Hand-over after the visit to a storm-measurement contractor. It flies crewed research aircraft into hurricanes for weather services and builds much of its field equipment itself. It needs a small unmanned fixed-wing electric aircraft that is dropped from the crewed one, measures close above the waves, where no crew can go, and is then lost at sea. It will use 60 a year.

- Release is from a chute for round stores of 124 mm diameter and up to 1,150 mm length. The standard store length of 914 mm would open other launchers to them: wanted, not essential. The customer supplies container and parachute.
- Mass of the aircraft: 1.5 kg at most.
- It must be ready to fly within 1 s of leaving the container. The propeller must not be able to start inside the container.
- Level flight at 17 to 25 m/s, and 50 minutes in the air even if all of them are flown at 25.
- Gusts and the parachute's opening load it with 5 g. It flies in driven rain and spray.
- It carries a 60 g sensor set: wind, pressure, temperature, humidity, sea surface temperature and height. The air measured must be undisturbed.
- Supply is 10.8 V nominal, to suit their chargers, with 195 W at full power.
- Their receivers work at 400 to 406 MHz, vertically polarised. It also needs satellite positioning.
- Technicians charge it, isolate the battery for carriage and switch it off from outside, with hand tools. The battery has to pass UN 38.3.
- Each aircraft flies once, so they aim at 6,000 euros to build, sensors included.

We have our own machining, sheet-metal, printing and electronics benches, and the usual suppliers for castings, mouldings, composites, rubber, springs, foam and plating.

**Design reasoning**

Stations (x) run aft from the nose tip, y to starboard, z up from the hull's axis, in mm.

**What the storm and the chute set**

1. I plan for 1.25 kg. At 5 g the wing lifts 1.25 × 9.81 × 5 = 61 N. At 25 m/s the dynamic pressure is 0.5 × 1.2 × 25² = 375 Pa, which sizes the controls.

**A wing wider than its container**

2. The wing is one piece, 820 × 112, and turns a quarter turn on a vertical pivot at x 415. Two half-wings stowed side by side would have some 60 mm of chord each, and need 1.5 m of span for the same 0.092 m². Stacked half-wings keep the chord, but need two hubs and two locks. One piece also lets the spars run through. At 17 m/s it needs a lift coefficient of 12.3 / (173 × 0.092) = 0.77, or 0.83 at 1.34 kg; a flat-bottomed section stalls at about 1.1. The tips are arcs of 410 about the pivot, so the stowed rear tip ends at x 825, 3 mm ahead of the tailplane.

3. The main spar is a 6 × 4 carbon tube. At 5 g the root sees 30.5 N × 205 mm = 6.3 N·m; over a modulus of 17 mm³ that is 370 MPa; pultruded carbon takes some 1,000. Foam cores and 0.3 mm phenolic laminate skins give the shape. The skins are curved no tighter than R32, a strain of 0.15 / 32 = 0.5%; a film strip covers the tighter nose. A moulded carbon wing would be stiffer, but moulds and lay-up hours don't suit a 6,000 euro aircraft that flies once.

4. A torsion spring opens the wing. A motor would need power and a drive for one movement. Wire of 1.8 in 5.65 turns, 26 in mean diameter, gives about 3.4 N·mm per degree: 0.53 N·m stowed (155° wound) and 0.22 N·m open (65°). With an estimated 0.28 kg of wing, that takes about 0.3 s in still air. The blow, some 0.6 J, lands on two rubber pads. The sprung lock pin's slot runs on for 16°, so the pin doesn't take it; the slot's near end then stops the wing folding back. Post, hub and cap are 7075, with a plastic bush on the 12 mm post.

**Air and signals left undisturbed**

5. The nose carries a five-port wind probe, so the propeller goes to the tail. Its blades fold aft: folded forward from hinges at radius 16, they would strike the tail cone of radius 18. This makes the stowed length 1,009.

6. A 16 × 14 carbon boom lies 10 to port, which leaves free air to starboard for the humidity and temperature sensor in its open-ended shield. The boom carries ten leads, and load hardly troubles it: 3.3 N on the tailplane and 10 N from some 0.2 kg of tail at 5 g, about 320 mm from the boom's socket, give 26 MPa, where such a tube takes hundreds.

7. The vertical dipole is 333 long, so it can't stand in a 124 mm container. It folds along the starboard side on a small spring.

8. The hull is a 46 × 1 phenolic laminate tube, since metal or carbon would screen the satellite antenna inside. A split shell would have 950 mm of seam to seal; the tube has an O-ring at each end.

**Fifty minutes at 25 m/s**

9. Nine 18650 cells, three in series and three in parallel, hold 10.5 Ah at 10.8 V. I estimate 8 A at 25 m/s with electronics: 80% of 10.5 Ah lasts 63 minutes. Six cells would last 42. Three in a triangle measure 40.2 across, inside the 44 bore. One bundle lies ahead of the bulkhead and two behind, for the balance.

10. A bought 2212 outrunner drives the 230 mm propeller directly, on its own bearings. Its controller limits it to 18 A, or 194 W and about 0.13 N·m. Level flight at 25 m/s takes an estimated 7 A, or 76 W; at the 9,100 rpm that its 165 pitch needs there, that is 0.08 N·m at most, against 0.1 continuous.

**Four control surfaces, one servo type**

11. All move ±20°. The 8 g servo gives 0.08 N·m continuously and 0.25 at its peak.
- Ailerons: 375 Pa over all of 299.5 × 23.5 gives 0.031 N·m; the linkage offers 0.13.
- Tailplane, all moving: 3.3 N acting at 40% chord, 13.4 behind the pin, gives 0.044 N·m; available, 0.13.
- Rudder, driven directly: 0.75 N × 9 mm = 0.007 N·m; available, 0.08.

The tail surfaces turn with 3 mm steel pins in plastic bushes. The ailerons hang on a film strip.

**Live only when it should be**

12. A Hall switch in the hull senses a magnet in the wing's hub, and the motor has no supply until the wing is out. A screw isolator is worked by a hex key through the belly hatch, beside the charging socket. A side button cuts the motor, servo and logic supplies.

13. Power and signal leads run between the cells and through the boom. The wing's six cores rise through the hollow pivot post into a loop that takes the quarter turn. The boom's front is potted; the tail is left open to drain, with a potted controller and splash-proof servos.

**Making 60 a year**

- Twenty-three different nylon pieces are sintered from PA12 powder. At an assumed 5,000 euros a mould, moulding would add 23 × 83 = 1,900 euros to each of the first year's aircraft. Sintering needs no draft, but hollows must let powder out, threads need brass inserts and pushrod eyes are reamed.
- Probe dome: printed in resin, for its 1.3 to 1.5 mm pressure channels.
- Hull tube: sawn from stock, chamfered, milled and drilled.
- Skins, film, pads, battery plates and motor plate: laser-cut flat.
- Wing and aileron foam: constant sections, cut by hot wire.
- Pivot base and cap: turned; hub and propeller yoke: milled; lock pin: turned and hardened.
- Springs, pushrods and antenna rods: coiled or bent from wire.
- Bought: cells, servos, motor, controller, blades, sensors, carbon tubes, connectors, bushes and seals.

**Assembly and service**

1. Cap and wind the swivel on the bench. Build the wing and the tail separately.
2. Screw the autopilot board to its sled; string sled, cells, bulkhead and end plate on three tie rods; add cradle, power board and bridge.
3. Butt the boom's adapter against this core and plug every hull lead but the nose's in the open, with the isolator open. Shut it for the function test, while a swapped plug can still be reached, and open it again.
4. Slide the tube over from the nose and screw it.
5. Bond and screw the swivel on, which plugs itself in; lower the wing onto it and plug its two leads through the top.
6. Fit antenna and nose, test, open the isolator, and only then fit the propeller, fold and pack.

In the field, the belly patch is lifted to isolate or charge, and a fresh one is laid.

**Check against the brief**

- 124 mm round: met by the aircraft, 119 over fin tip and belly screws; whether the container's wall and play fit in the remaining 2.5 a side is to be asked.
- 1,150 mm long: met by the aircraft, 1,009; whether the customer's parachute and container ends fit in the other 141 is to be checked. The wanted 914: missed by 95, because of the folded blades. Reaching it means a new layout, shorter by those 95 and by the room for parachute and container ends; are the other launchers worth that to the customer?
- 1.5 kg: met, 1.25 planned; a piece-by-piece estimate with cables reaches 1.34.
- Ready within 1 s: 0.3 s calculated for the wing in still air; with antenna and motor start, to be tested in the airstream.
- Propeller held inside the container: met, but the switch shows that the wing is out, not that it has latched; the angle at which it switches must be worked out.
- 17 to 25 m/s, 50 minutes: 63 estimated; to be tested.
- 5 g: the spar holds by calculation, with 400 MPa at 1.34 kg; printed and bonded joints to be tested.
- Rain and spray: to be tested.
- 60 g sensor set: met, with probe, sonde, infrared thermometer and laser altimeter for all six quantities, 21 g bare. Undisturbed air: to be tested.
- 10.8 V, 195 W: met to within 1 W, 18 A × 10.8 V = 194 W at the current limit.
- Radio and satellite reception: to be tested.
- Charging, isolating and switching off from outside: met on the bare aircraft; the customer must say whether the container opens at hatch and button.
- UN 38.3: to be tested.
- 6,000 euros: not costed; sensors and sintering need quotes first. Sintered nylon, flat-cut skins, stock tube and one servo type serve it.

Weak spots still open: the 3 mm between wing tip and tailplane, and about 2.5 mm between blades and tailplane; tolerances and the blades' bending must be set against them before release. Elevator and rudder plugs are alike, as are those of altimeter and sonde, of wind probe and infrared thermometer, and of the two ailerons; until their way counts differ, a swap must be found in the function test, the ailerons' in step 6. One swap is shut out: with the throttle's lead in a servo's place, the propeller could start beside a technician, so the throttle has the only seven-way plug, with five ways empty: 8 wide, it can't enter a servo's socket, which takes 4. The tube isn't meant to come off again.

design.py (build123d, millimetres) builds the pieces and their assembly, and ends with product, the parts list, where each made piece names the folder of its shop programs. Its other words: bodies: what moves as one, the first standing still; joins: how the copies of a body hold; joints: a tree, each at 0 in the pose drawn; stops: copies that meet at the end of a range; loops: pins that close a linkage; springs: their two ends; cables: drawn only; order: each copy with the way it comes from, and how far; show: about six seconds of the product at work; stands: false if it is held, hung or bolted down; yearly: how many are made in a year; spec: the ratings, loads, sizes and flows of such a product; drives: what moves each axis; tools: tool points with their payload; balances: it walks, flies, swims or balances. Part 1 of 4:

FILE: design.py
"""Air-deployed hurricane drone with a swivel wing.

Airframe pieces share one datum: the nose tip, on the tube's axis; x aft, y to starboard, z up.
The swivel's pieces stand on the swivel's axis, and turned and bought pieces on their own.
"""
import math

from build123d import *

# ---------------------------------------------------------------- fuselage
TUBE_R, TUBE_WALL, TUBE_X = 23, 1, (26, 500)
BORE_R = TUBE_R - TUBE_WALL
SPIGOT_R = BORE_R - 0.15
WALL = 1.5  # printed shells
EDGE, LEAD_IN, PLAY = 0.3, 0.4, 0.05  # chamfers and sliding fits of machined pieces
CLEAR = {2: 2.4, 2.5: 2.9, 3: 3.4}  # holes for screws
KEY_W, KEY_END = 5, 36.5
MOUTH, KEY_EASE = (0.45, 1.3), 0.5  # lead the O-rings into both ends of the bore and past the key slot
WEDGE = (5, 2.5, 5)  # keys that clock one round piece to the next: root, tip and length
LAMP_X, LAMP_D, LAMP_L = (54, 59), 3, 0.9
IR_X, IR_Z, IR_HOLE, IR_CAN, IR_COLLAR = 67, -17, 8.1, 4.1, (8, 6, 1.6)
IR_FLANGE, IR_TAB, IR_KEYWAY = 9.1, 0.8, 1.4  # a TO-39 can's flange and index tab, and the keyway that clocks it
USB_X, USB_Z, USB_SLOT = 70, 3, (16, 9.5)  # passes the 10.6 x 8.5 overmould of a micro-USB plug
BUTTON_X, BUTTON_D = 221, 12
BELLY_X, BELLY_D, BELLY_PATCH = 417, 16, 20
LASER_X, LASER_WINDOW = 465, (33, 16)
FILM, BUTTON_FILM, GUM = 0.2, 0.1, 0.02  # sealing patches and their adhesive

# ---------------------------------------------------------------- probe
DOME_END, DOME_FLOOR, DOME_BORE_R = 43, 29.3, 18.5
PORT_ANGLE, PORT_DISH, PORT_SEAT_R = 45, 11, 22
PORT_RING, PORT_D, PLENUM, NIPPLE_D, NIPPLE_L = 12, 1.5, (6, 0.4), 3.1, 4
PORT_DISC_D, PORT_DISC_T = 10, 0.3  # membranes that pass air and keep the rain out
SEAL_X, SEAL_CORD, SEAL_ROOT_R, SEAL_GROOVE = (39.5, 495.5), 1.5, 20.8, 2.1
NOSE_SCREW_X = 29.5
PORT_SEAL, PORT_SOCKET = (3, 1.5), (5.5, 1.9)  # an O-ring round each sensor's nipple, and its seat
AIR_X, AIR_D, AIR_HOLE_R = 33, 36, 14.5
PORT_SPOTS = [(0, 0), (PORT_RING, 0), (0, PORT_RING), (-PORT_RING, 0), (0, -PORT_RING)]

# ---------------------------------------------------------------- boards and their carriers
PCB, PCB_HOLE, PCB_W = 1.6, 2.2, 35
AIR_HOLES = [(s * AIR_HOLE_R / 2**0.5, s * AIR_HOLE_R / 2**0.5) for s in (1, -1)]
PILOT_X, PILOT_L = 87, 74
PILOT_HOLES = [(x, y) for x in (-33.5, 33.5) for y in (-14, 14)]
POWER_X, POWER_Z, POWER_L, LEDGE, KEY_HOLE = 396, -9, 84, 1, 4  # a hex key passes the belly hatch and this hole to the isolator
POWER_HOLES = [(x, y) for x in (-38, 38) for y in (-14, 14)]
BALUN_SIZE, BALUN_T, BALUN_AFT, BALUN_KEY_HOLE = (12, 28), 1, 3, 2.7
SLED_FRONT, SLED_Z, RAIL_Y, RAIL_TOP, RING_L = 48, -7, 19, -2, 4
SHELF_X, SHELF_Z, PATCH = (92, 112), 13, (18, 4)
SLED_SCREW_X, SLED_SCREW_ANGLE = 112, 330
BULKHEAD_X, BULKHEAD_SCREW_X, BULKHEAD_SCREWS = (196, 211), 204, (138, 222)
SWITCH_Y, SWITCH_W, SWITCH_H, SWITCH_TRAVEL, STEM_D, STEM_L = -16.4, 12, 3.5, 0.3, 7.1, 0.8  # a 12 x 12 x 4.3 tact switch
CAP_CROWN, CAP_SOCKET = TUBE_R - 0.5, 0.3  # the cap stays clear of its film
FRAME_X, SADDLE_SCREW_X, SADDLE_SCREW_Y, FRAME_BEAM_Z, HALL = (439, 447), 443, 9, 18.5, (3, 4, 1.5)
BRIDGE_X, BRIDGE_WEB, BRIDGE_TENON = (404, 420), (3.5, 0.3), (6, 2.5)  # its web: thickness and lower edge; its tenons: length and depth
ISOLATOR_X, ISOLATOR_Z, ISOLATOR, ISOLATOR_HOLES = 411.5, -6, (12.7, 6.4, 12.7), (3.8, 9.5)  # its holes: to each side, and above its foot
ISOLATOR_TAB, ISOLATOR_TAB_Z, CONTACT, CONTACT_Z = (4, 0.5, 3), (3, 9), (4, 7), 3  # solder tabs, and the screw that bridges them
CRADLE_SCREW, CRADLE_PILOT, CRADLE_HOOP = (17.3, 255), (5.6, 3), 6  # radius and angle; the boss that centres the cradle
PLUG_H, COAX_H, CHARGE = 6, 2.2, (2.2, 10.4, 6)
CHARGE_PITCH, CHARGE_ENTRY, CHARGE_CONTACT, CHARGE_RIB = 2, (0.8, 1), (0.5, 5), (0.4, 1)  # the plastic entry over each female contact, and the ribs that polarise the socket
XT30, XT30_UPRIGHT, XT30_PITCH, XT30_HOLES = (10.2, 21, 5.2), 15.5, 5, (1.8, 1.9)
# plugs: board, ways (or kind), x, y and turn on the board
PLUGS = {
    "air": ("air", 4, -8.5, 8, 0),
    "probe": ("pilot", 4, -25, -11, 0), "infrared": ("pilot", 4, -27, 6.5, 0), "pilot link": ("pilot", 10, 32.5, 3, 90),
    "patch": ("pilot", "coax", -6, 14, 180), "radio": ("pilot", "coax", 18, 13, 0),
    "power link": ("power", 10, -38.3, 3.3, 90), "button": ("power", 2, -30, -13.8, 0), "cells": ("power", 6, -31, 5, 90),
    "battery": ("power", "upright xt30", -23, 7, 90), "motor": ("power", "xt30", 7, 10, -90),
    "wing": ("power", 6, 27.3, -0.2, 90), "charge": ("power", "female", 23, 0, 180),
    "throttle": ("power", 7, 21.5, -7.7, 0),  # the only seven-way plug, with five ways empty, so that it can't enter a servo's socket
    "elevator": ("power", 3, 30.3, -7.7, 0), "rudder": ("power", 3, 37.6, -7.7, 0),
    "hall": ("power", 5, 37.6, 3, 90),  # the only five-way plug, with two ways empty, so that it can't change places with a servo's
    "laser": ("power", 4, 21.5, -13.8, 0), "sonde": ("power", 4, 30, -13.8, 0),
    "aerial": ("balun", "coax", 2.5, 0, 180)}
UNDERSIDE = ("cells", "charge")  # the charging socket faces the belly hatch

# ---------------------------------------------------------------- battery
CELL_D, CELL_L, CELL_CAP_D, CELL_RING, CELL_ANGLES = 18.4, 65, 7, 10.9, (0, 120, 240)
VALLEYS, VALLEY_RING, VALLEY_R = (60, 180, 300), 18, 5.3
BUS_T, BUS_LOBE, TAB_RING, TAB_W, TAB_HOLE, PAPER_T = 0.3, 12, 15.5, 6, 3.1, 0.2
TAB_ANGLES = (VALLEYS[0], *[VALLEYS[2]] * 4, VALLEYS[1])  # plus, the series links and minus each have a valley of their own
MAIN_FUSE, TAP_FUSE, TAP_HOLE = (4.5, 16), (2.4, 7), 1
# The series links are pins in sprung 2 mm bullet sockets; they mate as the bundles slide together on the tie rods
BULLET_D, BULLET_L, BULLET_TIP, BULLET_PROUD, NEST_L = 3, 10, (2, 7), 0.5, 4
HOLDER_T, HOLDER_AT = 4, (21, 44)
TIE_RING, TIE_ANGLES, TIE_L, TIE_IN, PILLAR_D, THRUST_WALL = 19, (87, 207, 327), 230, 5, 4.2, 2
PAD_T, PAD_GAP = 2, 1.4
BUNDLE_L = CELL_L + 2 * BUS_T
BAY_L = BUNDLE_L + 2 * PAD_GAP
BAY_X = [BULKHEAD_X[0] - BAY_L, BULKHEAD_X[1], BULKHEAD_X[1] + BAY_L]  # one ahead of the bulkhead, for the balance
SLED_END, CRADLE_X = BAY_X[0], BAY_X[2] + BAY_L
BUNDLE_X = [x + PAD_GAP for x in BAY_X]
BUS_X = [x + at for x in BUNDLE_X for at in (0, BUS_T + CELL_L)]
PAD_X = [x + at for x in BAY_X for at in (0, BAY_L - PAD_T)]
BULLET_X = [BUS_X[k] - BULLET_PROUD for k in (2, 4)]  # the sockets' mouths
LINK_PIN_X = [BUS_X[k] - NEST_L for k in (1, 3)]  # the pins' tails
LINK_PIN_SHANK = [mouth - BULLET_PROUD - tail for mouth, tail in zip(BULLET_X, LINK_PIN_X)]
RAIL_X = CRADLE_X + THRUST_WALL

# ---------------------------------------------------------------- antenna
AERIAL_X, AERIAL_Y, AERIAL_Z, AERIAL_HALF = 206, 27.4, 11.5, 166.5
MOUNT_X, MOUNT_Z, MOUNT_Y, MOUNT_BOSS_R = (192, 221), (-2.5, 17), 24.3, 7.5
ARM_Y, ARM_W, ARM_HALF, ARM_BOSS_R = (24.6, 30.4), 6, 16, 8.5
AERIAL_SEAT_Y, SHOULDER_D, SHOULDER_L = 17, 4, 10
SMALL_CORD, SMALL_GLAND, ARM_RECESS = 1, (0.8, 1.3), 1.2  # O-rings on the antenna's screw and the swivel's spigot: cord, and their room with and across the squeeze
ROD_D, ROD_BEND, ROD_STUB_AT, ROD_STUB, ROD_SLEEVE = 1.5, 3, 9, 3, (3, 1.6, 150)
COAX_X, COAX_ANGLE, COAX_LOOP_X = 200.5, 343, 185
JACK, JACK_R, JACK_PLUG, COAX_GROMMET = (3.6, 7), 21.5, (4, 4.5), (6, 4, 2)  # an MMCX pair, mated from outside
AERIAL_STOP_H = 2.2  # the hub is wound up over it with the spring's leg in its slot, and then pushed home
# torsion springs: wire, coil radius, pitch, turns, leg, where the first leg leaves (deg), preload (deg)
AERIAL_COIL = dict(wire=0.8, r=5.5, pitch=0.9, turns=4.25, leg=4.5, start=0, preload=30)
WING_COIL = dict(wire=1.8, r=13, pitch=2.1, turns=5.65, leg=13.5, start=140, preload=65)
AERIAL_GROOVE, AERIAL_GROOVE_Y = (4.7, 6.4), (23.2, 28.1)
AXIS_Z = AERIAL_HALF - AERIAL_Z  # the lower rod's tip is the lowest point

# ---------------------------------------------------------------- wing
HALF_SPAN, LE_X, TE_X, WING_Z = 410, 361, 473, 33.5
UPPER = ((2.2, 48), (8, 22), (32, 7), (112, 18), (105, 7.6))  # the aerofoil from its nose aft: radius and angle of each arc
LOWER = ((2.2, 60), (10, 20), (55, 10))
FLAT, SKIN, BOND, TIP_W, TIP_WALL = 0.4, 0.3, 0.03, 8, 1.2
NOSE_ARCS, NOSE_T = 2, 0.2  # the skins begin behind the tightest arcs, which the nose strip covers
NOSE_UPPER, NOSE_LOWER = (*UPPER[:3], (UPPER[3][0], 2)), (*LOWER[:2], (LOWER[2][0], 6))
CORE_IN = SKIN + BOND
HINGE_X, HINGE_GAP, LOWER_GAP, AILERON_Y, END_GAP = 449.5, 1, 3, (28.5, 328), 1
STRIP_T, STRIP_X = 0.1, (444, 453)
WEDGE_END = 468.5  # the skins meet behind the core
SPARS = ((386, 41.1, 6, 4), (442, 37, 4, 3))  # x, z, outside, bore
INSERT_Y = 46
FOAM_PLAY, SPAR_PLAY, GLUE_PORT, GLUE_PORT_Y, TIP_PEG = 0.1, 0.4, 2, (12, 38), 10  # on the spars' diameters, in foam and in printed nylon
TAPE_X, TAPE_T = 437.5, 0.1  # the front edge of the band ahead of each aileron
ROOT_X, ROOT_Y, ROOT_Z, ROOT_SOCKET, ROOT_PLUG, ROOT_GRIP, LEAD_WAY = 405, 2.7, 42.3, (6, 5.2, 3.8), (5, 4, 2.8), 2, 4  # the servos' in-line sockets, under the pivot patch
PIVOT_HOLE, PIVOT_PATCH, LAND = 20, 24, 22  # the back is straight over the pivot, for the patch
WING_VENT, WING_VENT_D = (433, 43), 2  # let the wing's hollows breathe in the descent
LINK_Y, HORN_SCREW_X, HORN_PIN = 37.5, 455.5, (452, 29)
WING_SERVO = (389.5, 33.9)  # output's x and z
FAIRING = ((25.1, 369, 419, 44), (30, 364.5, 420.5, 49.5), (37, 363, 421, 52))  # z, front, rear, half width
FAIRING_WALL, FAIRING_SCREWS = 1, ((372, 0), (405.5, 31), (405.5, -31))
OPENING = (366.5, 409, 42)  # in the lower skin

# ---------------------------------------------------------------- swivel: z from the base's top face
PIVOT_X, PIVOT_Z, PIVOT_R = 415, 30, 22
BASE_T, BASE_SPIGOT, POST_D, POST_H, WIRE_BORE = 5.5, (9, 2.3), 11.98, 8.75, 6.6
CAP_D, CAP_T, CAP_M, CAP_PITCH, CAP_L, CAP_PIN_R, CAP_PIN_D = 19, 2, 9, 0.75, 6, 7, 2
LINER = (6.5, 5.5, 13)  # a servo's plug, 4.9 across its corners, passes beside the other lead
# A potted plug shuts the foot of the post, and enters its socket as the swivel is set on the tube: body, flange, nose, and the socket's length
FEED, FEED_FLANGE, FEED_NOSE, FEED_SOCKET_L = (6.5, 6), (7.6, 0.7), (4.5, 4), 9
# A lug clocks each half. The plug's lies in a notch of the spigot, within 1.5 deg; the socket floats in the bridge, 0.3 and 5.7 deg each way, and the flared keyway draws it in from 19 deg.
FEED_LUG_W, PLUG_LUG, SOCKET_LUG, FEED_FLOAT, FEED_SLOT = 2, (4, 1), (5.5, 4), 0.3, 3  # the lugs: reach from the axis, and length
FEED_NOTCH = (FEED_LUG_W + 2 * PLAY, PLUG_LUG[1] + 0.1)
FEED_KEY, FEED_KEY_TIP, FEED_KEY_PLAY, FEED_FLARE = (0.8, 0.4, 3), (0.2, 0.5), 0.1, (2, 0.9)  # the key: width, height and length; its tip and the keyway's mouth: width and length
FEED_Z = PIVOT_Z - BASE_T - BASE_SPIGOT[1] - FEED_FLANGE[1]
POST_THREAD, POST_CORE, CAP_RELIEF, CAP_MOUTH = 7.5, 9.5, (8, 1.2), 1
GROOVE, GROOVE_Z, LEG_SLOT_FROM = (11, 14.4), (-4.6, 9.3), 5
RING_R, BASE_SCREWS, LUGS, LOCK_ANGLE, SWING = 18.2, (77, 130, 230, 293), (95, 275), 40, 90
BASE_CBORE, BASE_CBORE_DEPTH, LUG_HOLE, LUG_SLOT, BUSH_RECESS, MAGNET_HOLE = 6, 3.2, 2.98, 4.1, 20.4, 6.1
LUG_D, LUG_L, LUG_Z, SLOT_Z, LUG_WAY = 3, 8, -4, 4.5, 3.2
STOP_L, STOP_W, STOP_D, STOP_T, STOP_SQUEEZE = 9, 3, 4, 3, 0.4  # a pad: length, width, head, height, and its squeeze under the spring
HUB_Z, BUSH_D, BUSH_FLANGE, BUSH_L, BUSH_SEAT_Z = (0.5, 10.2), 14, 20, 7, 7.5
EAR_AT, EAR_R, EAR_Z, MAGNET_AT, MAGNET = 27, 4.5, (0.5, 3.8), 26.5, (6, 3)
THRUST = (12.3, 21, 0.5)
LOCK_D, LOCK_HOLE, LOCK_COLLAR, LOCK_STEM, LOCK_BORE, LOCK_TRAVEL = 3.9, 4, 5.4, 2.5, 5.5, 3
# The pin is a one-way latch: its slot runs on further than the pads can give, so that they alone stop the opening wing.
# The slot's near end holds the wing against folding, and the spring keeps it on the pads.
LOCK_SLOT, LOCK_DEPTH, OVERRUN, BLADE_WAY = 4.1, 3.8, 16, 2.5
LOCK_Z = (-2.6, 3.3, 4.6, HUB_Z[1] - LOCK_TRAVEL)  # tip, collar, collar's top, stem's top
LOCK_SPRING = dict(wire=0.3, outer=4.2, active_coils=4, free_length=9)
SADDLE_TAIL, SADDLE_Z, SADDLE_H = 487, PIVOT_Z - BASE_T, 14
STOP_ARC = [-math.degrees((LUG_D / 2 - STOP_SQUEEZE + back) / RING_R) for back in (STOP_L - STOP_D / 2, 0)]  # head and face of a pad, from its lug

# ---------------------------------------------------------------- servos and links
SERVO_L, SERVO_W, SERVO_H, SERVO_NOSE = 23.5, 8, 20, 6
LUG_T, LUG_REACH, LUG_HOLE_AT, SPLINE_D, SPLINE_Z = 1.2, 5, 2.8, 4, (1, 4)
SERVO_HOLES = (SERVO_NOSE + LUG_HOLE_AT, SERVO_NOSE - SERVO_L - LUG_HOLE_AT)
SERVO_ARM, BLADE_T, ARM_TOP = 6, 1.5, 4.8
ARM_MID = ARM_TOP - BLADE_T / 2
LINK_D, LINK_HOLE, LINK_BEND, LINK_FLOAT, KEEPER = 1.2, 1.25, 1.5, 0.2, (3.5, 1.1, 1)
LINK_LEG = BLADE_T + LINK_FLOAT + KEEPER[2] + 0.5  # the straight end that goes through an eye
LINK_REAMER = 1.27  # 0.050 inch, sizes the printed eyes
THROW = 20

# ---------------------------------------------------------------- boom, sonde and tail
BOOM_Y, BOOM_D, BOOM_BORE, BOOM_X, SOCKET_D = -10, 16, 14, (512, 751), 16.2
ADAPTER = ((500, 0, 23), (507, 0, 23), (512, -1.2, 21.4), (537.5, BOOM_Y, 9.7))  # x, centre's y, radius
ADAPTER_SPIGOT, ADAPTER_SCREWS = FRAME_X[1], ((482, 30), (482, 150), (488, 270))  # station and angle
BUNG, POTTING_L = (14.6, 7, 8), 6  # closed-cell foam, squeezed into the boom, dams the silicone that is cast round the leads
BUNG_X = BOOM_X[0] + POTTING_L
SONDE_Y, SONDE_R, SONDE_BORE, SONDE_X = 10.5, 10, 17.6, 580
SHIELD_X, SHIELD_Y, SHIELD_SPIGOT, SHIELD_WALL, SHIELD_FLOOR = (598, 668), 19, 14, 1, 8
SONDE_BOARD, SONDE_PLUG, LASER, LASER_Z = (56, 1.2, 14), (5, 5, 8), (30, 20, 28), -16.5
LENS_X, LENS_D, LENS_L, LENS_GLASS = 7.5, 13, 4, 11
POD = ((726, BOOM_Y, 9.5), (740, -6.6, 13.7), (755, -3.2, 18.4), (769, -0.8, 21.8), (783, 0, 23))
POD_END, POD_SCREW_X, POD_SCREWS, POD_VENT, POD_INLET = 822, 817, (0, 120, 240), (767, 6), (779, (220, 320), 7)
POD_WALL, TAIL_WALL = 1.1, 1  # thin, for the balance
TAIL = ((822, 23), (830, 22.3), (840, 19.8), (850, 18.6), (878, 18))  # x, radius
TAIL_SPIGOT, TAIL_SPIGOT_R = 812, TUBE_R - WALL - 0.15
HATCH, TAIL_SLOT, TAIL_SLOTS = (823.5, 837, 12), (874, 3), {0: 26, 180: 26, 270: 42}  # the slots' rear end and width; their lengths by angle
PLATE_D, PLATE_T, PLATE_SCREW_R, PLATE_HOLE, PHASE_R, PHASE_ANGLES = 38, 2, 16.3, 7, 10.8, (225, 315, 45)
LEAD_SLEEVE, PLATE_VENT = (5, 3, 8.5), (15, 3, 40)
PLANE_X, PLANE_HALF, PLANE_Z, PLANE_T, PITCH_X = (828, 904), 58, 40, 7.4, 845
FIN_X, FIN_T, STUB_Z, FIN_GAP, FIN_TOP, RUDDER_X = (839, 904), 7.8, 62.5, 0.8, 94, 856  # the rudder stands clear of the tailplane at full throw
RUDDER_PORT = (71, 3)  # height and size of the hole through which the shaft is bonded
PIN_D, PIN_BORE, PITCH_PIN_L, RUDDER_SHAFT_Z, RUDDER_SHAFT_L, SHAFT_FLAT, TAIL_BUSH = 3, 3.3, 44, 10.5, 70, (0.4, 5), (4.5, 5, 7.5, 0.75)
BOSS_HALF, NOTCH_X, END_FLOAT, SLIT, TAIL_SKIN = 5, (837, 853), 0.35, 0.6, 0.8
TAIL_LINK_Y, ELEVATOR_SERVO, ELEVATOR_PIN, ELEVATOR_TILT = 6, (827, 0), (832.5, 33.3), 7
RUDDER_SERVO_Z, COUPLER_D, COUPLER_Z, COUPLER_L, COUPLER_SOCKET, COUPLER_SCREW_Z = 5, 8, 6.3, 9.5, 3.2, (7.9, 13)
TRAY_X, TRAY_Z, TRAY_HALF, TRAY_FOOT, TRAY_FEET = 774, (-7, -5.8), 7, 4, ((-16, -7.5), (16, -7.5), (0, -18.3))
BEAM_Y, BEAM_Z, KEEL_Z = (-12.5, 1), -10, -15
ESC, ESC_X = (28, 14, 6), 786

# ---------------------------------------------------------------- motor and propeller
MOTOR_X, MOTOR_D, MOTOR_H, MOTOR_BASE, STATOR_D = TAIL[-1][0] + PLATE_T, 27.9, 25, 3.5, 22
MOTOR_HOLES = ((8, 0), (-8, 0), (0, 9.5), (0, -9.5))  # M3 on the 16 x 19 cross of 22xx motors
PROP_X, PROP_ANGLE, PROP_R, PROP_PITCH, PROP_CONE = MOTOR_X + MOTOR_H, 32, 115, 165, 4
PROP_SCREW_AT, PROP_SHAFT = 6, 4
YOKE_L, YOKE_W, YOKE_T, YOKE_WEB, YOKE_MID, YOKE_FLOOR, FORK_W, FORK_FROM = 44, 13, 9, 6.5, 9.5, 1.3, 6.2, 11
YOKE_R, FORK_R, FOLD_HOLE = 2, 2.2, 3.1
FOLD_R, FOLD_Z, BLADE_ROOT, FOLD = 16, 5, (7, 6), 90
BLADE = ((24, 7, 5), (32, 13, 3.4), (45, 19, 2.6), (62, 21, 2.2), (80, 19, 1.8), (98, 14, 1.3), (110, 9, 1), (PROP_R, 4, 0.8))  # radius, chord, thickness

UP, DOWN, CUT = (Align.CENTER, Align.CENTER, Align.MIN), (Align.CENTER, Align.CENTER, Align.MAX), Mode.SUBTRACT

# ---------------------------------------------------------------- openings in the tube
# windows, by the side that they face: what for, station, offset across, length and width
TUBE_WINDOWS = {
    90: [("key slot", KEY_END - 8, 0, 16, KEY_W), ("swivel spigot", PIVOT_X, 0, *[BASE_SPIGOT[0] + 0.2] * 2), *(("saddle screw", SADDLE_SCREW_X, s * SADDLE_SCREW_Y, *[CLEAR[2.5]] * 2) for s in (-1, 1))],
    270: [("infrared window", IR_X, 0, IR_HOLE, IR_HOLE), ("belly hatch", BELLY_X, 0, BELLY_D, BELLY_D), ("laser window", LASER_X, 0, *LASER_WINDOW)],
    0: [("service port", USB_X, -USB_Z, *USB_SLOT), ("antenna pivot", AERIAL_X, -AERIAL_Z, *[SHOULDER_D + 0.4] * 2)],
    180: [("button", BUTTON_X, 0, *[BUTTON_D + 1] * 2)]}
# radial holes: station, angle and size
TUBE_HOLES = [(NOSE_SCREW_X, 270, CLEAR[2]), *((x, 90, LAMP_D + 0.1) for x in LAMP_X), (SLED_SCREW_X, SLED_SCREW_ANGLE, CLEAR[2.5]), (COAX_X, COAX_ANGLE, COAX_GROMMET[0] + 0.1),
              *((BULKHEAD_SCREW_X, a, CLEAR[2.5]) for a in BULKHEAD_SCREWS), *((x, a, CLEAR[2.5]) for x, a in ADAPTER_SCREWS)]


# ================================================================ places
def polar(r, angle):
    return r * math.cos(math.radians(angle)), r * math.sin(math.radians(angle))


def spot(point, way=(0, 0, 1), x=None):
    """A place whose z points along way."""
    return Location(Plane(point, x_dir=x, z_dir=way))


def radial(x, angle, r):
    """A place on the fuselage, facing out; the angle runs from starboard over the top."""
    return spot((x, *polar(r, angle)), (0, *polar(1, angle)), (1, 0, 0))


def aft(x, y=0, z=0):
    return spot((x, y, z), (1, 0, 0), (0, 1, 0))


def in_valley(out, across):
    """y and z of a lane in the valley of the series links."""
    return tuple(Vector(out, across).rotate(Axis.Z, VALLEYS[2]))[:2]


def sunk(places, depth):
    return [place * Pos(0, 0, -depth) for place in places]


def flats(arcs):
    """The straight stretch ahead of each arc."""
    return [LAND if arc == UPPER[-1] else FLAT for arc in arcs]


def contour(arcs, side, inset=0.0):
    """One face of the aerofoil, inset from the outside: its first point, then (end,) for a line and (middle, end) for an arc."""
    along = lambda a: Vector(*polar(1, a))
    inward = lambda a: Vector(*polar(1, a - 90 * side))
    nose_z = WING_Z
    heading = 90
    for r, turn in LOWER:
        nose_z += FLAT * along(heading).Y + r * (along(heading - turn).X - along(heading).X)
        heading -= turn
    point, heading = Vector(LE_X, nose_z), 90 * side
    path = [(point + inward(heading) * inset,)]
    for (r, turn), flat in zip(arcs, flats(arcs)):
        point += along(heading) * flat
        centre = point + inward(heading) * r
        path += [(point + inward(heading) * inset,), tuple(centre - inward(heading - side * turn * part) * (r - inset) for part in (0.5, 1))]
        heading -= side * turn
        point = centre - inward(heading) * r
    return path + [(point + along(heading) * ((TE_X - point.X) / along(heading).X) + inward(heading) * inset,)]


BACK_SLOPE = sum(turn for _, turn in UPPER) - 90


def back_z(x, depth=0.0):
    """Height of the wing's straight rear upper face, or of a layer that deep under it."""
    return contour(UPPER, 1)[-1][0].Y + (TE_X - x) * math.tan(math.radians(BACK_SLOPE)) - depth / math.cos(math.radians(BACK_SLOPE))


def on_back(x, y, depth=0.0):
    return Location((x, y, back_z(x, depth)), (0, BACK_SLOPE, 0))


SIDES = (-1, 1)  # port, starboard
PIVOT = Pos(PIVOT_X, 0, PIVOT_Z)
AERIAL = spot((AERIAL_X, 0, AERIAL_Z), (0, 1, 0), (1, 0, 0))  # its z is the aircraft's y, its y points down
PROP = spot((PROP_X, 0, 0), (1, 0, 0), (0, *polar(1, 90 + PROP_ANGLE)))
BOARDS = {"air": aft(AIR_X), "pilot": Pos(PILOT_X, 0, 0), "power": Pos(POWER_X, 0, POWER_Z), "balun": AERIAL * Pos(BALUN_AFT, 0, ARM_Y[1])}
PLUG_AT = {name: BOARDS[board] * Location((x, y, 0), (0, 0, turn)) * (Rot(0, 180, 0) if name in UNDERSIDE else Pos(0, 0, BALUN_T if board == "balun" else PCB))
           for name, (board, _, x, y, turn) in PLUGS.items()}
PORTS = [spot((TUBE_R, 0, 0), (-1, 0, 0))] + [spot((TUBE_R, 0, 0), (-polar(1, PORT_ANGLE)[0], *polar(polar(1, PORT_ANGLE)[1], a))) for a in (0, 90, 180, 270)]
WING_SERVOS = [spot((WING_SERVO[0], s * (LINK_Y - ARM_MID), WING_SERVO[1]), (0, s, 0), (1, 0, 0)) for s in SIDES]
ELEVATOR_AT = spot((ELEVATOR_SERVO[0], TAIL_LINK_Y - ARM_MID, ELEVATOR_SERVO[1]), (0, 1, 0), (1, 0, 0))
RUDDER_AT = Pos(RUDDER_X, 0, RUDDER_SERVO_Z)
SERVO_ARMS = [WING_SERVOS[0] * Rot(0, 0, -90), WING_SERVOS[1] * Rot(0, 0, 90), ELEVATOR_AT * Rot(0, 0, ELEVATOR_TILT)]
ARM_PINS = [(arm * Pos(SERVO_ARM, 0, ARM_MID)).position for arm in SERVO_ARMS]
HORN_PINS = [*(Vector(HORN_PIN[0], s * LINK_Y, HORN_PIN[1]) for s in SIDES), Vector(ELEVATOR_PIN[0], TAIL_LINK_Y, ELEVATOR_PIN[1])]
LINKS = [spot(a, (0, s, 0), b - a) for a, b, s in zip(ARM_PINS, HORN_PINS, (-1, 1, -1))]
LINK_L = [(b - a).length for a, b in zip(ARM_PINS, HORN_PINS)]
KEEPERS = [link * Pos(x, 0, -BLADE_T / 2 - LINK_FLOAT) * Rot(180, 0, 0) for link, length in zip(LINKS, LINK_L) for x in (0, length)]
STOPS = [Location((0, 0, SLOT_Z - STOP_T), (0, 0, lug)) for lug in LUGS]
LOCK = Pos(*polar(RING_R, LOCK_ANGLE))
CELLS = [aft(x + BUS_T + CELL_L, *polar(CELL_RING, a)) * Rot(180, 0, 0) for x in BUNDLE_X for a in CELL_ANGLES]  # plus forward
TIES, TABS = [polar(TIE_RING, a) for a in TIE_ANGLES], [polar(TAB_RING, a) for a in TAB_ANGLES]
LINK_TAB = TABS[1]
ISOLATOR_AT, FEED_AT = Pos(ISOLATOR_X, 0, ISOLATOR_Z), Pos(PIVOT_X, 0, FEED_Z)
ROOTS = [Pos(ROOT_X, s * ROOT_Y, ROOT_Z) for s in SIDES]
JACK_AT = radial(COAX_X, COAX_ANGLE, JACK_R)
FRAME_KEYS = [radial(FRAME_X[1], a, SPIGOT_R - 0.15) for a in (0, 180)]
BOOM_KEYS = [spot((x, BOOM_Y, BOOM_D / 2 + 0.5), x=(way, 0, 0)) for x, way in zip(BOOM_X, (1, -1))]
SHIELD_KEY = Pos(SONDE_X - SHIELD_SPIGOT, SONDE_Y, SONDE_BORE / 2 + 0.3)
FOLDS = [PROP * Rot(0, 0, a) * Pos(FOLD_R, 0, FOLD_Z) for a in (0, 180)]


def lug_screws(servo, way):
    """Where the two screws bear on a servo's lugs, coming from way."""
    return [spot((servo * Pos(x, 0, -SERVO_H / 2)).position + Vector(way) * LUG_T / 2, way) for x in SERVO_HOLES]


def board_screws(board, holes):
    return [BOARDS[board] * Pos(x, y, PCB) for x, y in holes]


# Screws, by the place where the head bears
NOSE_SCREW = [radial(NOSE_SCREW_X, 270, TUBE_R)]
AIR_SCREWS = board_screws("air", AIR_HOLES)
PILOT_SCREWS = board_screws("pilot", PILOT_HOLES)
POWER_SCREWS = board_screws("power", POWER_HOLES)
CRADLE_SCREWS = [aft(RAIL_X + CRADLE_PILOT[1] + WALL, *polar(*CRADLE_SCREW))]
ISOLATOR_SCREWS = [ISOLATOR_AT * spot((s * ISOLATOR_HOLES[0], -ISOLATOR[1] / 2, ISOLATOR_HOLES[1]), (0, -1, 0)) for s in SIDES]
SLED_SCREW = [radial(SLED_SCREW_X, SLED_SCREW_ANGLE, TUBE_R)]
FRONT_SCREWS = [radial(BULKHEAD_SCREW_X, a, TUBE_R) for a in BULKHEAD_SCREWS]
REAR_SCREWS = [radial(x, a, TUBE_R) for x, a in ADAPTER_SCREWS]
TAIL_SCREWS = [radial(POD_SCREW_X, a, TUBE_R - 0.6) for a in POD_SCREWS]
SADDLE_SCREWS = [Pos(SADDLE_SCREW_X, s * SADDLE_SCREW_Y, SADDLE_Z - 0.1) for s in SIDES]
PIVOT_SCREWS = [PIVOT * Pos(*polar(RING_R, a), -BASE_CBORE_DEPTH) for a in BASE_SCREWS]
HUB_SCREWS = [spot((PIVOT_X, s * EAR_AT, PIVOT_Z + EAR_Z[0]), (0, 0, -1)) for s in SIDES]
WING_SERVO_SCREWS = [place for servo in WING_SERVOS for place in lug_screws(servo, (0, 0, -1))]
TAIL_SERVO_SCREWS = lug_screws(ELEVATOR_AT, (0, 0, 1)) + lug_screws(RUDDER_AT, (0, 1, 0))
COVER_SCREWS = [spot((x, y, FAIRING[0][0] + 0.1), (0, 0, -1)) for x, y in FAIRING_SCREWS]
HORN_SCREWS = [on_back(HORN_SCREW_X, s * LINK_Y) for s in SIDES]
LASER_SCREWS = [spot((LASER_X + s * 9, -LASER[1] / 2 - WALL, 0), (0, -1, 0)) for s in SIDES]
TRAY_SCREWS = [spot((TAIL_SPIGOT - TRAY_FOOT, y, z), (-1, 0, 0)) for y, z in TRAY_FEET]
PLATE_SCREWS = [aft(MOTOR_X, *polar(PLATE_SCREW_R, a)) for a in (45, 135, 225, 315)]
MOTOR_SCREWS = [spot((MOTOR_X - PLATE_T, y, z), (-1, 0, 0)) for y, z in MOTOR_HOLES]
PROP_SCREWS = [PROP * Pos(s * PROP_SCREW_AT, 0, YOKE_WEB) for s in SIDES]
FOLD_SCREWS, FOLD_NUTS = ([fold * spot((0, s * YOKE_W / 2, 0), (0, s, 0)) for fold in FOLDS] for s in (1, -1))
COUPLER_SCREWS = [spot((RUDDER_X, tip + 3, z), (0, 1, 0)) for tip, z in zip((SPLINE_D / 2, PIN_D / 2 - SHAFT_FLAT[0]), COUPLER_SCREW_Z)]

# Brass inserts, by their top face
SEAT = TUBE_R - SPIGOT_R + 0.25
HUB_SEAT_Z = PIVOT_Z + EAR_Z[1]
INSERTS = {
    "dome": (2, 3, sunk(NOSE_SCREW, SEAT) + sunk(AIR_SCREWS, PCB)),
    "pilot": (2, 3, sunk(PILOT_SCREWS, PCB)),
    "power": (2, 3, sunk(POWER_SCREWS, PCB)),
    "ties": (2, 3, [aft(SLED_END, y, z) for y, z in TIES]),
    "servo": (2, 3, sunk(WING_SERVO_SCREWS, LUG_T) + [spot((x, y, HUB_SEAT_Z), (0, 0, -1)) for x, y in FAIRING_SCREWS]),
    "horn": (2, 3, sunk(HORN_SCREWS, CORE_IN)),
    "tray": (2, 3, sunk(TAIL_SERVO_SCREWS, LUG_T)),
    "tail": (2, 3, sunk(TRAY_SCREWS, TRAY_FOOT) + sunk(PLATE_SCREWS, PLATE_T)),
    "end plate": (2, 3, sunk(CRADLE_SCREWS, WALL)),
    "bridge": (2, 3, sunk(ISOLATOR_SCREWS, ISOLATOR[1])),
    "bulkhead": (2.5, 4, sunk(FRONT_SCREWS, SEAT)),
    "sled": (2.5, 4, sunk(SLED_SCREW, SEAT)),
    "frame": (2.5, 4, [Pos(SADDLE_SCREW_X, s * SADDLE_SCREW_Y, FRAME_BEAM_Z) for s in SIDES]),
    "hub": (2.5, 4, sunk(HUB_SCREWS, EAR_Z[1] - EAR_Z[0])),
    "adapter": (2.5, 4, sunk(REAR_SCREWS, SEAT)),
    "pod": (2.5, 4, [radial(POD_SCREW_X, a, TAIL_SPIGOT_R - 0.25) for a in POD_SCREWS]),
    "saddle": (3, 4, sunk(PIVOT_SCREWS, BASE_T - BASE_CBORE_DEPTH)),
    "aerial": (3, 5, [AERIAL * Pos(0, 0, AERIAL_SEAT_Y)])}


# ================================================================ features, added to the piece being built
def boss(places, d, depth, mode=Mode.ADD):
    with Locations(*places):
        Cylinder(d / 2, depth, align=DOWN, mode=mode)


def bore(places, d, depth, above=0.0):
    boss(sunk(places, -above), d, depth + above, CUT)


def block(xs, ys, zs, mode=Mode.ADD):
    with Locations((min(xs), min(ys), min(zs))):
        Box(*(abs(b - a) for a, b in (xs, ys, zs)), align=Align.MIN, mode=mode)


def insert_holes(name, below=2.0, above=0.5):
    """Seats for a set of inserts, with room under them for the screw's tip."""
    m, length, places = INSERTS[name]
    bore(places, m + 1, length, above)
    bore(places, m + 0.4, length + below)


def countersink(places, m):
    """For an ISO 10642 head that lies 0.1 under the face."""
    with Locations(*sunk(places, -0.1)):
        Cone(m / 2, 1.12 * m + 0.1, 0.62 * m + 0.1, align=DOWN, mode=CUT)


def wedges(places, depth, mode=Mode.ADD):
    """Keys that point along their places' x, or the notches that take them."""
    root, tip, length = WEDGE
    play = 0.03 if mode == CUT else 0
    for place in places:
        with BuildSketch(Plane(place * Pos(0, 0, 10 * play))) as wedge:
            Trapezoid(root + 2 * play, length, math.degrees(math.atan2(2 * length, root - tip)), rotation=-90, align=(Align.CENTER, Align.MIN))
        extrude(wedge.sketch, amount=-depth - 20 * play, mode=mode)


def lead_in(place, d):
    with Locations(place):
        Cone(d / 2, d / 2 + LEAD_IN, LEAD_IN, align=DOWN, mode=CUT)


def seal_groove(x):
    with BuildSketch(Plane.YZ.offset(x)) as groove:
        Circle(TUBE_R)
        Circle(SEAL_ROOT_R, mode=CUT)
    extrude(groove.sketch, amount=SEAL_GROOVE / 2, both=True, mode=CUT)


def lofted(rows, less=0.0):
    """A body of round sections (x, centre's y, radius)."""
    return Solid.make_loft([Wire.make_circle(r - less, Plane(aft(x, y))) for x, y, r in rows])


def trace(path):
    for before, step in zip(path, path[1:]):
        Line(before[-1], *step) if len(step) == 1 else ThreePointArc(before[-1], *step)


def between(first, second):
    """The face between two contours."""
    with BuildSketch() as face:
        with BuildLine():
            trace(first)
            trace(second)
            for end in (0, -1):
                if (first[end][-1] - second[end][-1]).length > 1e-6:
                    Line(first[end][-1], second[end][-1])
        make_face()
    return face.sketch


def aerofoil(inset=0.0, xs=(LE_X - 1, TE_X + 1), rebate=False):
    """The wing's section between two stations; the rebate leaves room for the hinge strip."""
    with BuildSketch() as section:
        add(between(contour(UPPER, 1, inset), contour(LOWER, -1, inset)))
        with Locations((xs[0], 0)):
            Rectangle(xs[1] - xs[0], 100, align=Align.MIN, mode=Mode.INTERSECT)
        if rebate:
            ends = (STRIP_X[0] - 0.3, STRIP_X[1] + 0.3)
            Polygon(*((x, back_z(x, inset + STRIP_T + BOND)) for x in ends), *((x, back_z(x) + 1) for x in ends[::-1]), align=None, mode=CUT)
    return section.sketch


def foil(xs, thick, less=0.0, part=(0, 1)):
    """A symmetric tail section with a blunt trailing edge, or a stretch of it made thinner by less a side."""
    def half(t):
        return thick * (1.4845 * t**0.5 - 0.63 * t - 1.758 * t**2 + 1.4215 * t**3 - 0.518 * t**4) + 0.45 * t - less
    steps = [part[0] + (part[1] - part[0]) * (k / 12) ** 2 for k in range(13)]
    top = [(xs[0] + (xs[1] - xs[0]) * t, half(t)) for t in steps]
    under = [(x, -y) for x, y in top]
    with BuildSketch() as section:
        with BuildLine():
            if abs(top[0][1]) < 1e-6:
                Spline(*under[:0:-1], *top)
            else:
                Spline(*top)
                Spline(*under)
                Line(top[0], under[0])
            Line(top[-1], under[-1])
        make_face()
    return section.sketch


def leg_places(coil):
    """Where the two legs of a left-hand torsion spring leave its coil: angle, and which way round they point."""
    return (coil["start"], 1), (coil["start"] - 360 * coil["turns"], -1)


def spring_groove(radii, coil, end, slot_from):
    """A ring groove, and the slot whose outer flank bears one leg of its spring."""
    angle, way = leg_places(coil)[end]
    width = radii[1] - radii[0]
    across = coil["r"] + coil["wire"] / 2 + 0.05 - width / 2
    with BuildSketch() as groove:
        Circle(radii[1])
        Circle(radii[0], mode=CUT)
        with Locations(Rot(0, 0, angle) * Pos(across, way * (slot_from + coil["leg"]) / 2)):
            SlotCenterToCenter(coil["leg"] - slot_from, width, rotation=90)
    return groove.sketch


def valleys():
    """The three cable ways between the cells."""
    with BuildSketch() as ways:
        with PolarLocations(VALLEY_RING + 5, len(VALLEYS), VALLEYS[0]):
            SlotCenterToCenter(10, 2 * VALLEY_R)
    return ways.sketch


def battery_face(radius):
    """What a bulkhead offers the battery: a disc, open at the valleys down to the bus plates' tabs."""
    with BuildSketch() as face:
        Circle(radius)
        add(valleys(), mode=CUT)
    return face.sketch


def ring(xs):
    """A hoop that slides in the tube."""
    with BuildSketch(Plane.YZ.offset(xs[0])) as hoop:
        Circle(SPIGOT_R)
        Circle(SPIGOT_R - WALL, mode=CUT)
    extrude(hoop.sketch, amount=xs[1] - xs[0])


def end_wall(x, thick=WALL):
    extrude(Plane.YZ.offset(x) * battery_face(SPIGOT_R - WALL / 2), amount=thick)

# ================================================================ nose
def make_probe_dome():
    sockets = [aft(DOME_FLOOR, y, z) for y, z in PORT_SPOTS]
    knee = PORT_RING / polar(1, PORT_ANGLE)[1]
    with BuildPart() as dome:
        with BuildSketch():
            with BuildLine():
                RadiusArc((0, 0), (TUBE_R, TUBE_R), TUBE_R)
                Polyline((TUBE_R, TUBE_R), (TUBE_X[0], TUBE_R), (TUBE_X[0], SPIGOT_R), (DOME_END - 1, SPIGOT_R), (DOME_END, SPIGOT_R - 0.6), (DOME_END, DOME_BORE_R),
                         (DOME_FLOOR, DOME_BORE_R), (DOME_FLOOR, 0), (0, 0))
            make_face()
        revolve(axis=Axis.X)
        seal_groove(SEAL_X[0])
        with BuildSketch(Plane.XY.offset(BORE_R - 1)):  # the key that clocks the ports
            with Locations((KEY_END - 6.2, 0)):
                SlotOverall(12, KEY_W - 0.4)
        extrude(amount=1.85)
        boss([aft(AIR_X, *polar(AIR_HOLE_R, a)) for a in (45, 135, 225, 315)], 6.5, AIR_X - DOME_FLOOR)
        bore(sunk(PORTS, -PORT_SEAT_R), PORT_DISH, 0, above=2)
        bore(sunk(PORTS, -PORT_SEAT_R), *PLENUM)
        bore(sunk(PORTS[1:], -PORT_SEAT_R), PORT_D - 0.2, PORT_SEAT_R - knee)
        bore(sockets[1:], PORT_D, DOME_FLOOR - TUBE_R + knee * polar(1, PORT_ANGLE)[0] + 0.7)
        bore(sockets[:1], PORT_D, DOME_FLOOR)
        bore(sockets, NIPPLE_D + 0.5, NIPPLE_L + 0.3)
        bore(sockets, *PORT_SOCKET)
        for socket in sockets:
            lead_in(socket, PORT_SOCKET[0])
        block((DOME_FLOOR, AIR_X), (-3.5, 3.5), (-DOME_BORE_R - 1, -DOME_BORE_R + 2))  # keeps the nose screw's hole blind, ahead of the seal
        insert_holes("dome", below=0.7)
    return dome.part


def washer(outside, inside, thick):
    with BuildPart() as piece:
        with BuildSketch():
            Circle(outside / 2)
            Circle(inside / 2, mode=CUT)
        extrude(amount=thick)
    return piece.part


def make_air_data_board():
    with BuildPart() as board:
        Cylinder(AIR_D / 2, PCB, align=UP)
        with Locations(*AIR_HOLES):
            Hole(PCB_HOLE / 2)
    return board.part


# ================================================================ tube and what it holds
def make_main_tube():
    with BuildPart() as tube:
        with BuildSketch(Plane.YZ.offset(TUBE_X[0])):
            Circle(TUBE_R)
            Circle(BORE_R, mode=CUT)
        extrude(amount=TUBE_X[1] - TUBE_X[0])
        with Locations(*(spot((x, 0, 0), (way, 0, 0)) for x, way in zip(TUBE_X, (1, -1)))):
            Cone(BORE_R + MOUTH[0], BORE_R, MOUTH[1], align=UP, mode=CUT)
        with BuildSketch(Plane.XY.offset(BORE_R - 1)):
            with Locations((KEY_END - 8, 0)):
                SlotCenterToCenter(16 - KEY_W, KEY_W + 2 * (1 + KEY_EASE))
        extrude(amount=1 + KEY_EASE + 0.2, taper=45, mode=CUT)
        for angle, windows in TUBE_WINDOWS.items():
            with BuildSketch(Plane(radial(0, angle, 0))):
                for _, x, across, length, width in windows:
                    with Locations((x, across)):
                        SlotOverall(length, width) if length > width else Circle(width / 2)
            extrude(amount=TUBE_R + 1, mode=CUT)
        for x, angle, d in TUBE_HOLES:
            bore([radial(x, angle, TUBE_R)], d, 2 * TUBE_WALL)
    return tube.part


def make_tube_patch(thick=FILM):
    """A disc of film, wrapped on the tube; the origin is the middle of its underside."""
    radius, middle, half = TUBE_R + GUM, TUBE_R + GUM + thick / 2, BELLY_PATCH / 2
    with BuildPart() as film:
        with BuildSketch(Plane.YZ):
            with Locations((0, -radius)):
                Circle(radius + thick)
                Circle(radius, mode=CUT)
        extrude(amount=BELLY_PATCH, both=True)
        with BuildSketch(Plane.XY.offset(-half)):
            with BuildLine():
                Spline(*((x, middle * math.sin(arc / middle)) for x, arc in (polar(half, a) for a in range(0, 360, 15))), periodic=True)
            make_face()
        extrude(amount=BELLY_PATCH, mode=Mode.INTERSECT)
    return film.part


def make_port_patch():
    """A vent membrane, bent to the tube: it keeps the rain out, and gives barometer and probe their static pressure"""
    return make_tube_patch()


def make_button_patch():
    """Keeps the rain out, and is thin enough to press through."""
    return make_tube_patch(BUTTON_FILM)


def make_lamp_window():
    """Frosted, and flush with the tube's bore, so that the core slides past."""
    with BuildPart() as window:
        Cylinder(LAMP_D / 2, LAMP_L, align=DOWN)
    return window.part


def make_infrared_collar():
    """Closes the gap between the thermometer's can and its hole."""
    return washer(*IR_COLLAR)


def make_avionics_sled():
    deck = (SLED_FRONT, SLED_END - WALL)
    with BuildPart() as sled:
        ring((SLED_END - RING_L, SLED_END))
        chamfer(sled.edges().group_by(Axis.X)[0].sort_by(SortBy.RADIUS)[-1], 0.5)
        end_wall(SLED_END - WALL)
        block(deck, (-RAIL_Y, RAIL_Y), (SLED_Z, SLED_Z + WALL))
        for s in SIDES:
            block(deck, (s * (RAIL_Y - WALL), s * (RAIL_Y + 1.3)), (SLED_Z, RAIL_TOP))
        with BuildSketch(Plane.XY.offset(SLED_Z)):
            with Locations((92, 0)):
                RectangleRounded(32, 21, 3)
        extrude(amount=WALL, mode=CUT)
        boss(INSERTS["pilot"][2], 6, -SLED_Z)
        boss(INSERTS["ties"][2], 5.4, TIE_IN + 1)
        with BuildSketch(Plane.YZ.offset(SLED_FRONT)):  # former that stands on the tube's bore
            Circle(SPIGOT_R)
            Circle(SPIGOT_R - 2.5, mode=CUT)
            with Locations((0, RAIL_TOP)):
                Rectangle(2 * TUBE_R, TUBE_R, align=(Align.CENTER, Align.MAX), mode=Mode.INTERSECT)
        extrude(amount=3)
        with BuildSketch(Plane.YZ.offset(SHELF_X[0])):  # bridge for the patch antenna
            Circle(SPIGOT_R)
            Circle(SPIGOT_R - WALL, mode=CUT)
            with Locations((0, SHELF_Z - WALL / 2)):
                Rectangle(34, WALL)
            with Locations((0, (SHELF_Z + SLED_Z) / 2)):
                Rectangle(2 * TUBE_R, SHELF_Z - SLED_Z, mode=Mode.INTERSECT)
        extrude(amount=SHELF_X[1] - SHELF_X[0])
        boss([Pos(IR_X, 0, SLED_Z)], 12, 13.7)  # holder of the infrared thermometer
        bore([Pos(IR_X, 0, IR_Z)], IR_FLANGE + 0.4, 5)
        block((IR_X, IR_X + IR_FLANGE), (-IR_KEYWAY / 2, IR_KEYWAY / 2), (IR_Z, -TUBE_R), CUT)
        bore([Pos(IR_X, 0, 0)], 7, 20)
        boss(sunk(SLED_SCREW, SEAT - 0.1), 6.6, 6)
        insert_holes("sled", above=2)
        insert_holes("pilot")
        insert_holes("ties", below=TIE_IN)
    return sled.part


def make_battery_end_plate():
    """Closes the battery; its nuts are tightened in the open, before the cradle goes on"""
    with BuildPart() as plate:
        ring((CRADLE_X, RAIL_X))
        chamfer(plate.edges().group_by(Axis.X)[0].sort_by(SortBy.RADIUS)[-1], 0.5)
        end_wall(CRADLE_X, THRUST_WALL)
        boss(INSERTS["end plate"][2], *CRADLE_PILOT)
        bore([aft(RAIL_X, y, z) for y, z in TIES], CLEAR[2], THRUST_WALL)
        insert_holes("end plate")
    return plate.part


def tenons(play=0.0):
    """The feet of the socket bridge, seen along the tube."""
    with BuildSketch() as feet:
        with Locations(*((s * (BORE_R - 0.5), RAIL_TOP) for s in SIDES)):
            Rectangle(4 + 2 * play, BRIDGE_TENON[1] + play, align=(Align.CENTER, Align.MAX))
    return Plane.YZ.offset(sum(BRIDGE_X) / 2) * feet.sketch


def make_socket_bridge():
    """Stands on the cradle's rails, and holds the swivel's socket under the post and the isolator over the belly hatch"""
    web_y, floor = ISOLATOR[1] / 2, FEED_Z - FEED_SOCKET_L
    with BuildPart() as bridge:
        ring(BRIDGE_X)
        block(BRIDGE_X, (-TUBE_R, TUBE_R), (RAIL_TOP, -TUBE_R), CUT)
        extrude(tenons(), amount=BRIDGE_TENON[0] / 2, both=True)
        block(BRIDGE_X, (web_y, web_y + BRIDGE_WEB[0]), (BRIDGE_WEB[1], TUBE_R))
        boss([Pos(PIVOT_X, 0, TUBE_R)], FEED[0] + 2 * WALL, TUBE_R - floor + WALL)
        boss([aft(BRIDGE_X[1])], 2 * SPIGOT_R, BRIDGE_X[1] - BRIDGE_X[0], Mode.INTERSECT)
        bore([FEED_AT], FEED[0] + 2 * FEED_FLOAT, FEED_SOCKET_L)
        bore([FEED_AT], FEED_FLANGE[0] + 0.6, 0, above=1)
        lead_in(FEED_AT, FEED[0] + 2 * FEED_FLOAT)
        with BuildSketch(Plane.XY.offset(floor - WALL)):  # the socket's lead is laid in from behind, and its lug rides in the same slot
            SlotCenterPoint((BRIDGE_X[1], 0), (PIVOT_X, 0), FEED_SLOT)
        extrude(amount=TUBE_R, mode=CUT)
        bore(ISOLATOR_SCREWS, 4.4, 0, above=TUBE_R)  # ways for the driver
        insert_holes("bridge")
    return bridge.part


def make_power_cradle():
    """Carries the power board open from above, anchors the saddle and butts against the boom adapter"""
    edge, posts = PCB_W / 2, INSERTS["power"][2]
    hall_x, hall_z = HALL_AT.position.X, HALL_AT.position.Z
    with BuildPart() as cradle:
        ring((RAIL_X, RAIL_X + CRADLE_HOOP))
        block((RAIL_X, FRAME_X[0]), (-TUBE_R, TUBE_R), (RAIL_TOP, TUBE_R), CUT)
        boss(CRADLE_SCREWS, CRADLE_PILOT[0] + 2.8, CRADLE_PILOT[1] + WALL)
        ring(FRAME_X)
        with BuildSketch(Plane.YZ.offset(RAIL_X)):  # rails, with a ledge under each edge of the board
            Circle(SPIGOT_R - 0.1)
            with Locations((0, RAIL_TOP)):
                Rectangle(2 * TUBE_R, TUBE_R, align=(Align.CENTER, Align.MAX), mode=Mode.INTERSECT)
            Rectangle(2 * (edge - LEDGE), 2 * TUBE_R, mode=CUT)
            with Locations((0, POWER_Z)):
                Rectangle(PCB_W + 0.6, TUBE_R, align=(Align.CENTER, Align.MIN), mode=CUT)
        extrude(amount=FRAME_X[0] - RAIL_X)
        boss(posts, 5.6, 4.6)
        for x, y, z in (post.position for post in posts):
            block((x - 2, x + 2), (y, math.copysign(edge, y)), (z - 3.6, z))
        with BuildSketch(Plane.YZ.offset(RAIL_X)):  # pockets that go over the nuts, and clock the cradle
            with PolarLocations(TIE_RING + 2, len(TIES), TIE_ANGLES[0]):
                SlotCenterToCenter(4, 5.2)
        extrude(amount=3.5, mode=CUT)
        bore(INSERTS["end plate"][2], CRADLE_PILOT[0] + 0.3, CRADLE_PILOT[1])
        lead_in(spot((RAIL_X, *polar(*CRADLE_SCREW)), (-1, 0, 0)), CRADLE_PILOT[0] + 0.3)
        bore(CRADLE_SCREWS, CLEAR[2], WALL)
        extrude(tenons(0.15), amount=BRIDGE_TENON[0] / 2 + 0.15, both=True, mode=CUT)
        with BuildSketch(Plane.YZ.offset(FRAME_X[0])):  # beam under the saddle's screws
            Circle(SPIGOT_R - 0.3)
            with Locations((0, FRAME_BEAM_Z - 4)):
                Rectangle(26, 10, align=(Align.CENTER, Align.MIN), mode=Mode.INTERSECT)
        extrude(amount=FRAME_X[1] - FRAME_X[0])
        block((FRAME_X[0], hall_x + HALL[0] / 2 + 0.3), (-HALL[1] / 2 - 0.3, HALL[1] / 2 + 0.3), (hall_z, TUBE_R), CUT)  # nest of the Hall switch
        wedges(FRAME_KEYS, 1.3)
        insert_holes("frame", above=4)
        insert_holes("power", below=0.8)
    return cradle.part


def circuit_board(size, holes, thick=PCB, hole=PCB_HOLE):
    with BuildPart() as board:
        with BuildSketch():
            RectangleRounded(*size, 2)
            with Locations(*holes):
                Circle(hole / 2, mode=CUT)
        extrude(amount=thick)
    return board.part


def make_autopilot_board():
    return circuit_board((PILOT_L, PCB_W), PILOT_HOLES)


def make_power_board():
    with BuildPart() as board:
        add(circuit_board((POWER_L, PCB_W), POWER_HOLES))
        with Locations((ISOLATOR_X - POWER_X, 0)):
            Hole(KEY_HOLE / 2)
        for plug, drill in (("battery", XT30_HOLES[0]), ("motor", XT30_HOLES[1])):
            _, _, x, y, _ = PLUGS[plug]
            with Locations(*((x, y + s * XT30_PITCH / 2) for s in SIDES)):
                Hole(drill / 2)
    return board.part


def make_balun_board():
    with BuildPart() as board:
        add(circuit_board(BALUN_SIZE, [(-BALUN_AFT, s * ROD_STUB_AT) for s in SIDES], BALUN_T, ROD_D + 0.2))
        with Locations((-BALUN_AFT, 0)):  # the key reaches the shoulder screw through here
            Hole(BALUN_KEY_HOLE / 2)
    return board.part


def make_front_bulkhead():
    front, rear = BULKHEAD_X
    with BuildPart() as bulkhead:
        ring(BULKHEAD_X)
        chamfer(bulkhead.edges().group_by(Axis.X)[0].sort_by(SortBy.RADIUS)[-1], 0.5)
        for x in (front, rear - WALL):
            end_wall(x)
        with BuildSketch(Plane.YZ.offset(AERIAL_X - 4)):  # block behind the antenna
            with Locations((9.3, AERIAL_Z)):
                Rectangle(AERIAL_SEAT_Y - 9.3, 8, align=(Align.MIN, Align.CENTER))
            with Locations((15, AERIAL_Z - 2)):
                Rectangle(8, 4, align=(Align.MIN, Align.MAX))
            Circle(SPIGOT_R - 0.3, mode=Mode.INTERSECT)
        extrude(amount=rear - AERIAL_X + 4)
        boss([aft(rear, y, z) for y, z in TIES], PILLAR_D + 0.6, rear - front)
        boss(sunk([JACK_AT], 0.2), JACK[0] + 3, JACK[1] - 0.2)
        boss([radial(BULKHEAD_SCREW_X, a, SPIGOT_R - 0.5) for a in BULKHEAD_SCREWS], 7, 5.5)
        block(BULKHEAD_X, (SWITCH_Y, -10), (-7, 7))  # root of the ribbed arm for the switch
        block((rear, BUTTON_X + SWITCH_W / 2), (SWITCH_Y, SWITCH_Y + WALL), (-5, 5))
        block((rear, BUTTON_X + SWITCH_W / 2), (SWITCH_Y, -12), (-2.5, 2.5))
        boss([aft(rear, *LINK_TAB)], TAB_W + 0.4, 2 * WALL)  # eye that guides the long link pin
        bore([aft(rear, *LINK_TAB)], BULLET_D + 0.4, 2 * WALL)
        lead_in(spot((rear - 2 * WALL, *LINK_TAB), (-1, 0, 0)), BULLET_D + 0.4)
        bore([aft(rear, y, z) for y, z in TIES], CLEAR[2], rear - front)
        bore([JACK_AT], JACK[0] + 0.2, JACK[1])
        bore([JACK_AT], JACK_PLUG[0] + 0.6, 0, above=1)
        insert_holes("bulkhead", above=7)
        insert_holes("aerial", below=3, above=0)
        bore(INSERTS["aerial"][2], SHOULDER_D + 0.4, 0, above=5)
    return bulkhead.part


def make_button_cap():
    foot = SWITCH_H + STEM_L - CAP_SOCKET - SWITCH_Y  # from the tube's axis
    with BuildPart() as cap:
        Cylinder(BUTTON_D / 2, CAP_CROWN - foot, align=UP)
        with Locations((0, 0, -foot)):
            Sphere(CAP_CROWN, rotation=(90, 0, 0), mode=Mode.INTERSECT)
        Cylinder(STEM_D / 2 + 0.1, CAP_SOCKET, align=UP, mode=CUT)
    return cap.part
